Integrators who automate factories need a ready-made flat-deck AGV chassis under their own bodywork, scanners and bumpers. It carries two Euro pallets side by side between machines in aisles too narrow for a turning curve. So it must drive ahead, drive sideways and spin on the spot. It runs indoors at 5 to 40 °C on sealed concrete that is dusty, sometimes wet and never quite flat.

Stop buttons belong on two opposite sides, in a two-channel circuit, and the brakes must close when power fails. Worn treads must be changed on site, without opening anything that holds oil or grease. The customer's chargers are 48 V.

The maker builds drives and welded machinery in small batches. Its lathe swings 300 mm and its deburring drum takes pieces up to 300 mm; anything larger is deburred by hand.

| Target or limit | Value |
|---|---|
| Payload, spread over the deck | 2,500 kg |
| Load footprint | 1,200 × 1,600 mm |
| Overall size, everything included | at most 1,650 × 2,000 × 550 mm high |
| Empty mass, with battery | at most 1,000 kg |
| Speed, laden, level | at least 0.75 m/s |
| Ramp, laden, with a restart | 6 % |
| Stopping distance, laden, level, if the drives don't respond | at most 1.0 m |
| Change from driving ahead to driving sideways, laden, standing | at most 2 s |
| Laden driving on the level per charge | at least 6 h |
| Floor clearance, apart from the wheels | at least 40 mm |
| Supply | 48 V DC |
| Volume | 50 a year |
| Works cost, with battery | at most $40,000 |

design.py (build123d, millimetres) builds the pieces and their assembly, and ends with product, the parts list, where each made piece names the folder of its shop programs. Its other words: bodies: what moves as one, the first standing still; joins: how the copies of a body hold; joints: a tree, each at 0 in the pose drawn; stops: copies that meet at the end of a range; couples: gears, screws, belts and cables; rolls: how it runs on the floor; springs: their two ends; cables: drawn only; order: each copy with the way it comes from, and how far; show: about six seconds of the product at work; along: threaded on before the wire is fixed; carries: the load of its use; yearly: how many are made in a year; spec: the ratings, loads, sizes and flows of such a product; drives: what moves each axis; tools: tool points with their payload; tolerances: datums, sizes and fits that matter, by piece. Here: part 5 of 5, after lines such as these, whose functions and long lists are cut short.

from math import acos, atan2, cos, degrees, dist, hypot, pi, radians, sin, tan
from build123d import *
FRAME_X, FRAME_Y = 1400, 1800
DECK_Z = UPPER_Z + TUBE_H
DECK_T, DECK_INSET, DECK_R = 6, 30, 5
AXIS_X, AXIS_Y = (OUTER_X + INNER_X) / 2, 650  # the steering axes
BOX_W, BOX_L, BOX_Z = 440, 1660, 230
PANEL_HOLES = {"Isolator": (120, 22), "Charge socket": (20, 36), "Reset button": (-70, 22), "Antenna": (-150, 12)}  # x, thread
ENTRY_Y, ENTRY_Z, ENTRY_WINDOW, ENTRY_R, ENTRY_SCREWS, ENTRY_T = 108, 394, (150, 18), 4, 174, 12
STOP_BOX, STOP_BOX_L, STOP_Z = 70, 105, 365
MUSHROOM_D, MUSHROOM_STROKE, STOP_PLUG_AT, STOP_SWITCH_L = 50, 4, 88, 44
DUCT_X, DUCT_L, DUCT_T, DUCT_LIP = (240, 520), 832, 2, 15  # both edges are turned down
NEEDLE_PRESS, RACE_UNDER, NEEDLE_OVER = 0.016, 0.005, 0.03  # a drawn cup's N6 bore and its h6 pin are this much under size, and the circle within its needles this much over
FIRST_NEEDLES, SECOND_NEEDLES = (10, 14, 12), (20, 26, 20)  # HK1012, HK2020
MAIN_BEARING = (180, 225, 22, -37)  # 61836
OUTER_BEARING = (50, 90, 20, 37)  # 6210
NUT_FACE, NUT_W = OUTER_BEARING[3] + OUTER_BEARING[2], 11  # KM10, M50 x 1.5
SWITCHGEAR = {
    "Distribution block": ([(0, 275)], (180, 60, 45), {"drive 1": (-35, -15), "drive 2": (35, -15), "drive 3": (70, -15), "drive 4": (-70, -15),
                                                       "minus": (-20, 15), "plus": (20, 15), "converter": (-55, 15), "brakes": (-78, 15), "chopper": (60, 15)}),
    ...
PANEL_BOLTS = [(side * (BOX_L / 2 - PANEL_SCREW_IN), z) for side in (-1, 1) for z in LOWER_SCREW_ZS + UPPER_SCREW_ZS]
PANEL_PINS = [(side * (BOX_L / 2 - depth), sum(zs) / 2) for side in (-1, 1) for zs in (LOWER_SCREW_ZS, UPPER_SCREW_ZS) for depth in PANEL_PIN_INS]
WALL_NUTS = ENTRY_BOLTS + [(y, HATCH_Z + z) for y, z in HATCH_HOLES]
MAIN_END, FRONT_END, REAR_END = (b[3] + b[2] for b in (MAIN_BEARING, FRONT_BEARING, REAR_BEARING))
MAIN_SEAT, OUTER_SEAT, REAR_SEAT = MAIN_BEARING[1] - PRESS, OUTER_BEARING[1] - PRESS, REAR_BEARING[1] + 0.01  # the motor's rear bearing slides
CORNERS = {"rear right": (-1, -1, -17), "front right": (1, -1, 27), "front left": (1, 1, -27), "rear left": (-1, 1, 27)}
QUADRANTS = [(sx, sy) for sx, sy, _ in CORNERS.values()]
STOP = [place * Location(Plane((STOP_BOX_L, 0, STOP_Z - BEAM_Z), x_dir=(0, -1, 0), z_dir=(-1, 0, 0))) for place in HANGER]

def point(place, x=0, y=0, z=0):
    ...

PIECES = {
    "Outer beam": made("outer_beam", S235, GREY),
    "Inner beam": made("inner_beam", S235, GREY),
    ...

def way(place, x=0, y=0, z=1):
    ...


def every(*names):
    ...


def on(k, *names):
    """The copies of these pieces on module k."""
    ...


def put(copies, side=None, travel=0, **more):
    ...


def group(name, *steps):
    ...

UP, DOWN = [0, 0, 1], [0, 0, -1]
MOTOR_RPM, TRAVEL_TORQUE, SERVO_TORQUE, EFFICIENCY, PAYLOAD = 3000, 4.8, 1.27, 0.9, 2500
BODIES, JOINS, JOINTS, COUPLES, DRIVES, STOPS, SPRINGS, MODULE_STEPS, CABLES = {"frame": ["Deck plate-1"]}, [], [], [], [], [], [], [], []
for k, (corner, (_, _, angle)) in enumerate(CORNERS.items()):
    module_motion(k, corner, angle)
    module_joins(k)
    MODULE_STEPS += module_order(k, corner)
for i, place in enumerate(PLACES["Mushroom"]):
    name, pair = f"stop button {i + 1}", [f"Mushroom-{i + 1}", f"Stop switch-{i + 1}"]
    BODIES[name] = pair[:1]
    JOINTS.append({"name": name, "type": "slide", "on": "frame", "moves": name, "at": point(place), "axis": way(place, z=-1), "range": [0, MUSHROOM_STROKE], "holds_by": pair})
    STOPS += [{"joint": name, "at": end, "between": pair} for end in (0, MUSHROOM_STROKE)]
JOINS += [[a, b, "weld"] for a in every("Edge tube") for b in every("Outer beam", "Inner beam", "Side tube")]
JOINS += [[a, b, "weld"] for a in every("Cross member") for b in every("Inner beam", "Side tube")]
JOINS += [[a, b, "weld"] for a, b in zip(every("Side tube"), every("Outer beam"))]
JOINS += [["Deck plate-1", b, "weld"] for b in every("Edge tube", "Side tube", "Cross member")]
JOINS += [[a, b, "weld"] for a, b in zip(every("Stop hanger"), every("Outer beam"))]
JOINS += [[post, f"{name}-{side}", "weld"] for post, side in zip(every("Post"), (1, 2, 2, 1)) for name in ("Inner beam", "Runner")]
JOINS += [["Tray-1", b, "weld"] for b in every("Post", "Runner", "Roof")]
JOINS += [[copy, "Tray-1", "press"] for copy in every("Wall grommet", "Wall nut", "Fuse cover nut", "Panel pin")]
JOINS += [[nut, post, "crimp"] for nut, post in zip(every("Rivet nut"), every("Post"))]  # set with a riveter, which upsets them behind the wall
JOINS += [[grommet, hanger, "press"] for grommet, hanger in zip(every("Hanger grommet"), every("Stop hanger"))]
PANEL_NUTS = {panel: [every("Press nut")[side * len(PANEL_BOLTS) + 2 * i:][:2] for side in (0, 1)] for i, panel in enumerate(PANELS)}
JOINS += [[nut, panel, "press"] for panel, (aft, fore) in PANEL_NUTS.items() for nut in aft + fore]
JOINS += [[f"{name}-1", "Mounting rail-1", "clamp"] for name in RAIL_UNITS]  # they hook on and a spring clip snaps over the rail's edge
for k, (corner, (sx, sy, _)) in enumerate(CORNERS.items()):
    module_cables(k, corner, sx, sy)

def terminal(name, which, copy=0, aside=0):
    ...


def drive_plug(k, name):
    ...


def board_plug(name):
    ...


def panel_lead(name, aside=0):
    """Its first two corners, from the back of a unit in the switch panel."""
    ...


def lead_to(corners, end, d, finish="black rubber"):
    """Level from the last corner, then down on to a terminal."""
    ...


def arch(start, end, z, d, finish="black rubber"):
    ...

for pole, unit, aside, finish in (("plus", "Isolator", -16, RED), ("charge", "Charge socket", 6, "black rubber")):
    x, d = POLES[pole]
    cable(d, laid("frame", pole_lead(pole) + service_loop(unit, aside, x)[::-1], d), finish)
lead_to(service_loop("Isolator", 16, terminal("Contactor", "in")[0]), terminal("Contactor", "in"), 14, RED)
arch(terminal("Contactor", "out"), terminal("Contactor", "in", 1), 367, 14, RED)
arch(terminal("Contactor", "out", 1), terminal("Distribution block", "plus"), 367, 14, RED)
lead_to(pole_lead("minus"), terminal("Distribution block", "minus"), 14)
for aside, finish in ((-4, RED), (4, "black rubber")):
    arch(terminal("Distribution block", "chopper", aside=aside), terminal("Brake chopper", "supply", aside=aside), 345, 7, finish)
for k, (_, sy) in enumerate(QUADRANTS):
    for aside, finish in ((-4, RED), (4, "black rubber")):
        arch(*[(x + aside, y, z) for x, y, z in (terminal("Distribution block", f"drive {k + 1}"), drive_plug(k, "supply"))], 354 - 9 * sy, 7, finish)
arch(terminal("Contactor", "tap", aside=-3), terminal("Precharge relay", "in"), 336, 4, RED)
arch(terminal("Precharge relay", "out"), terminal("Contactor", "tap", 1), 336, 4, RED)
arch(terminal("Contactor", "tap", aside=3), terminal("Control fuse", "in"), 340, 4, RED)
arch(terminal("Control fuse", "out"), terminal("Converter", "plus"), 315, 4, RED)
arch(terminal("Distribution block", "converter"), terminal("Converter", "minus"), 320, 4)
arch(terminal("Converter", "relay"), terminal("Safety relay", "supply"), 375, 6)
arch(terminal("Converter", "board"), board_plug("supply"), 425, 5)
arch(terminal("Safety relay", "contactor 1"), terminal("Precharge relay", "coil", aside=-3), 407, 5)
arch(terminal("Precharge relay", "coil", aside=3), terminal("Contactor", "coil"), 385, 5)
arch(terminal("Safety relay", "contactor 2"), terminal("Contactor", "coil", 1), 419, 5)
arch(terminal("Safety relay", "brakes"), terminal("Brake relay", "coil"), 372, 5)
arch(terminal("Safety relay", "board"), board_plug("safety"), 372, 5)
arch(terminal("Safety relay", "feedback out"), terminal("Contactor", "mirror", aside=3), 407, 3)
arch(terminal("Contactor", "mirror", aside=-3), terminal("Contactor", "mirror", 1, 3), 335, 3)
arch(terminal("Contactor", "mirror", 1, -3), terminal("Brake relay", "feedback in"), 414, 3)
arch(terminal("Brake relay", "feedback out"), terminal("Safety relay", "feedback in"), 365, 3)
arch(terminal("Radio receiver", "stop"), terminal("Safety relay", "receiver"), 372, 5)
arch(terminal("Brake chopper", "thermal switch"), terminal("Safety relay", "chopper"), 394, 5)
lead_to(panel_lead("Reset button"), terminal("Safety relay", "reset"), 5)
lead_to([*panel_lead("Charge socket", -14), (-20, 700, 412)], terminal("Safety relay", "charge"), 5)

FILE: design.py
for i, side in enumerate((-1, 1)):
    way_in = [(side * x, 0, z) for x, z in ((DUCT_X[1] + 56, STOP_Z), (DUCT_X[1] + 14, ENTRY_Z), (BOX_W / 2 - 15, ENTRY_Z), (170, 432))]
    lead_to([point(STOP[i], z=STOP_BOX_L - STOP_SWITCH_L), *way_in, (side * 170, 330, 432)], terminal("Safety relay", f"stop {i + 1}"), 6)
# The brakes' supply, the bus and the radio
arch(terminal("Distribution block", "brakes"), terminal("Brake relay", "in"), 385, 5)
arch(terminal("Brake relay", "out"), drive_plug(3, "brake in"), 410, 5)
arch(board_plug("bus"), drive_plug(3, "bus in"), 400, 6)
for start, end in ((3, 0), (0, 1), (1, 2)):
    arch(drive_plug(start, "bus out"), drive_plug(end, "bus in"), 325, 6)
    arch(drive_plug(start, "brake out"), drive_plug(end, "brake in"), 335, 5)
arch(terminal("Radio receiver", "board"), board_plug("receiver"), 335, 5)
lead_to([*panel_lead("Antenna"), (-135, 700, 360)], terminal("Radio receiver", "antenna"), 4)

FORE, AFT, LEFT, RIGHT = [1, 0, 0], [-1, 0, 0], [0, 1, 0], [0, -1, 0]
ORDER = [
    put(["Tray-1"]), put(every("Wall nut")[:len(WALL_NUTS)], FORE, 5), put(every("Wall nut")[len(WALL_NUTS):] + every("Fuse cover nut"), AFT, 5),
    put(every("Panel pin")[:len(PANEL_PINS)], AFT, 10), put(every("Panel pin")[len(PANEL_PINS):], FORE, 10),
    put(["Roof-1"], UP, 10), put(every("Runner"), DOWN, 10), put(every("Post"), UP, 260), put(every("Inner beam"), UP, 50), put(every("Cross member", "Edge tube"), UP, 10),
    put(every("Outer beam"), DOWN, 10), put(every("Side tube"), UP, 50), put(["Deck plate-1"], UP, 10), put(every("Stop hanger"), DOWN, 10),
    *[put(on(k, "Nut bar"), [0, sy, 0], 500) for k, (_, sy) in enumerate(QUADRANTS)],

    group("equipment", put(["Equipment plate-1"]), put(every("Servo drive", *SWITCHGEAR, "Mounting rail", "Board spacer", "Dock bracket", "Lead post"), UP, 20),
          put(every("Unit screw", "Rail screw", "Bracket screw", "Lead post screw"), UP, 25), put(["Battery socket-1"], RIGHT, 40), put(every("Socket screw"), RIGHT, 15),
          put(["Safety relay-1"], AFT, 90), put(["Brake relay-1"], AFT, 30), put(["Radio receiver-1"], FORE, 85), put(["Control board-1"], UP, 10), put(every("Board screw"), UP, 20)),
    put(["@equipment"], LEFT, 1060), put(every("Plate screw"), DOWN, 15), put(every("Battery rail front", "Battery rail rear"), RIGHT, 700), put(every("Battery rail screw"), DOWN, 15),
    # The service plug goes in after the battery, so its poles are dead while they mate
    put(["Battery-1"], RIGHT, 710), put(every("Battery screw"), DOWN, 25), put(["Main fuse-1"], RIGHT, 70), put(every("Main fuse screw"), RIGHT, 40),
    *[group(panel.lower(), put([panel]), put(aft, FORE, 5), put(fore, AFT, 5)) for panel, (aft, fore) in PANEL_NUTS.items()],
    group("switches", put(["@switch panel-1"]), put(every(*PANEL_HOLES), RIGHT, 60), put(every(*[f"{name} nut" for name in PANEL_HOLES]), LEFT, 55)),
    put(["Wall grommet-1"], AFT, 10), put(["Wall grommet-2"], FORE, 10),
    put(["@lower panel-1"], RIGHT, 100), put(["@upper panel-1"], RIGHT, 100), put(["@lower panel-2"], LEFT, 100), put(["@switches"], LEFT, 100),
    put(every("Panel screw")[:len(PANEL_BOLTS)], AFT, 10), put(every("Panel screw")[len(PANEL_BOLTS):], FORE, 10),
    *[put(every(name)[2 * i:2 * i + 2], side, 15) for i, side in enumerate((RIGHT, LEFT)) for name in ("Rivet nut", "Clamp tab", "Tab screw")],
    *[step for i, place in enumerate(STOP) for step in (
        put(every("Hanger grommet")[i:i + 1], way(place, z=-1), 10), put(every("Stop box")[i:i + 1], way(place), 110),
        put(every("Stop box screw")[2 * i:2 * i + 2], way(place, z=-1), 20), put(every("Blanking plug")[i:i + 1], way(place, 1, 0, 0), 10), put(every("Stop switch", "Mushroom")[i::2], way(place), 50))],
    *MODULE_STEPS,
    # Each entry frame closes round its module's cables, which are then plugged in through the hatches
    *[step for k, (sx, _) in enumerate(QUADRANTS) for step in (put(on(k, "Entry frame"), [sx, 0, 0], 15), put(on(k, "Entry screw"), [sx, 0, 0], 20))],
    *[step for i, side in enumerate((AFT, FORE)) for step in (put(every("Hatch cover")[i:i + 1], side, 10), put(every("Hatch screw")[4 * i:4 * i + 4], side, 10))],
    put(["Fuse cover-1"], FORE, 10), put(every("Fuse cover screw"), FORE, 10),
    # The trays go in from the side and up under the cables, and the combs are screwed down on them from below
    *[put([tray], path=[[0, 0, -70], [side * 500, 0, 0]]) for tray, side in zip(every("Cable tray"), (1, -1))], put(every("Cable tray screw"), DOWN, 15),
    *[put(on(k, "Cable comb"), [sx, 0, 0], 200) for k, (sx, _) in enumerate(QUADRANTS)], put(every("Comb screw"), DOWN, 20),
]


def steered(to):
    return {f"{corner} steer": to(sx, sy) - angle for corner, (sx, sy, angle) in CORNERS.items()}


SPIN_ANGLE = round(degrees(atan2(AXIS_X, AXIS_Y)))
SHOW = [
    {"move": steered(lambda sx, sy: 0), "seconds": 0.7},
    {"move": {"roll": 800}, "seconds": 1.5},
    {"move": {"roll": 0}, "seconds": 1.2},
    {"move": steered(lambda sx, sy: 90 * sx * sy), "seconds": 1.2},
    {"move": steered(lambda sx, sy: -(SPIN_ANGLE + 30) * sx * sy), "seconds": 2},
    {"move": steered(lambda sx, sy: -SPIN_ANGLE * sx * sy), "seconds": 0.5},
]

# Fits: the wheel bearings' outer rings turn under the load, and a drawn cup takes its size from its bore
N6 = {14: (-0.02, -0.009), 26: (-0.024, -0.011), 90: (-0.038, -0.016), 225: (-0.051, -0.022)}  # ISO 286


def tight_bore(nominal, drawn, z):
    return {"features": [{"at": [0, 0, z], "d": drawn, "size": [round(nominal + limit - drawn, 3) for limit in N6[nominal]]}]}


TOLERANCES = {
    "Rim": tight_bore(MAIN_BEARING[1], MAIN_SEAT, MAIN_END - MAIN_BEARING[2] / 2),
    "Hub disc": tight_bore(OUTER_BEARING[1], OUTER_SEAT, NUT_FACE - OUTER_BEARING[2] / 2),
    "First planet": tight_bore(FIRST_NEEDLES[1], FIRST_NEEDLES[1] - NEEDLE_PRESS, 0),
    "Second planet": tight_bore(SECOND_NEEDLES[1], SECOND_NEEDLES[1] - NEEDLE_PRESS, 0),
}

product = {
    "name": "Flat-deck AGV chassis with four steered hub drives",
    "yearly": 50,
    "pieces": PIECES,
    "tolerances": TOLERANCES,
    "bodies": BODIES,
    "joins": JOINS,
    "joints": JOINTS,
    "stops": STOPS,
    "springs": SPRINGS,
    "couples": COUPLES,
    "drives": DRIVES,
    "rolls": {"along": FORE, "wheels": [[f"{corner} wheel", *on(k, "Tread")] for k, corner in enumerate(CORNERS)]},  # steered, it also rolls sideways and spins on the spot
    "tools": [{"on": "Deck plate-1", "at": [0, 0, DECK_Z + DECK_T], "payload_kg": PAYLOAD}],  # the load is spread over the deck, and doesn't stand on one point
    "carries": [{"on": ["Deck plate-1"], "newtons": round(PAYLOAD * 9.81)}],
    "cables": CABLES,
    "order": ORDER,
    "show": SHOW,
    "spec": {"grams": 880000, "volts": 48, "size": [None, FRAME_Y, DECK_Z + DECK_T]},
}
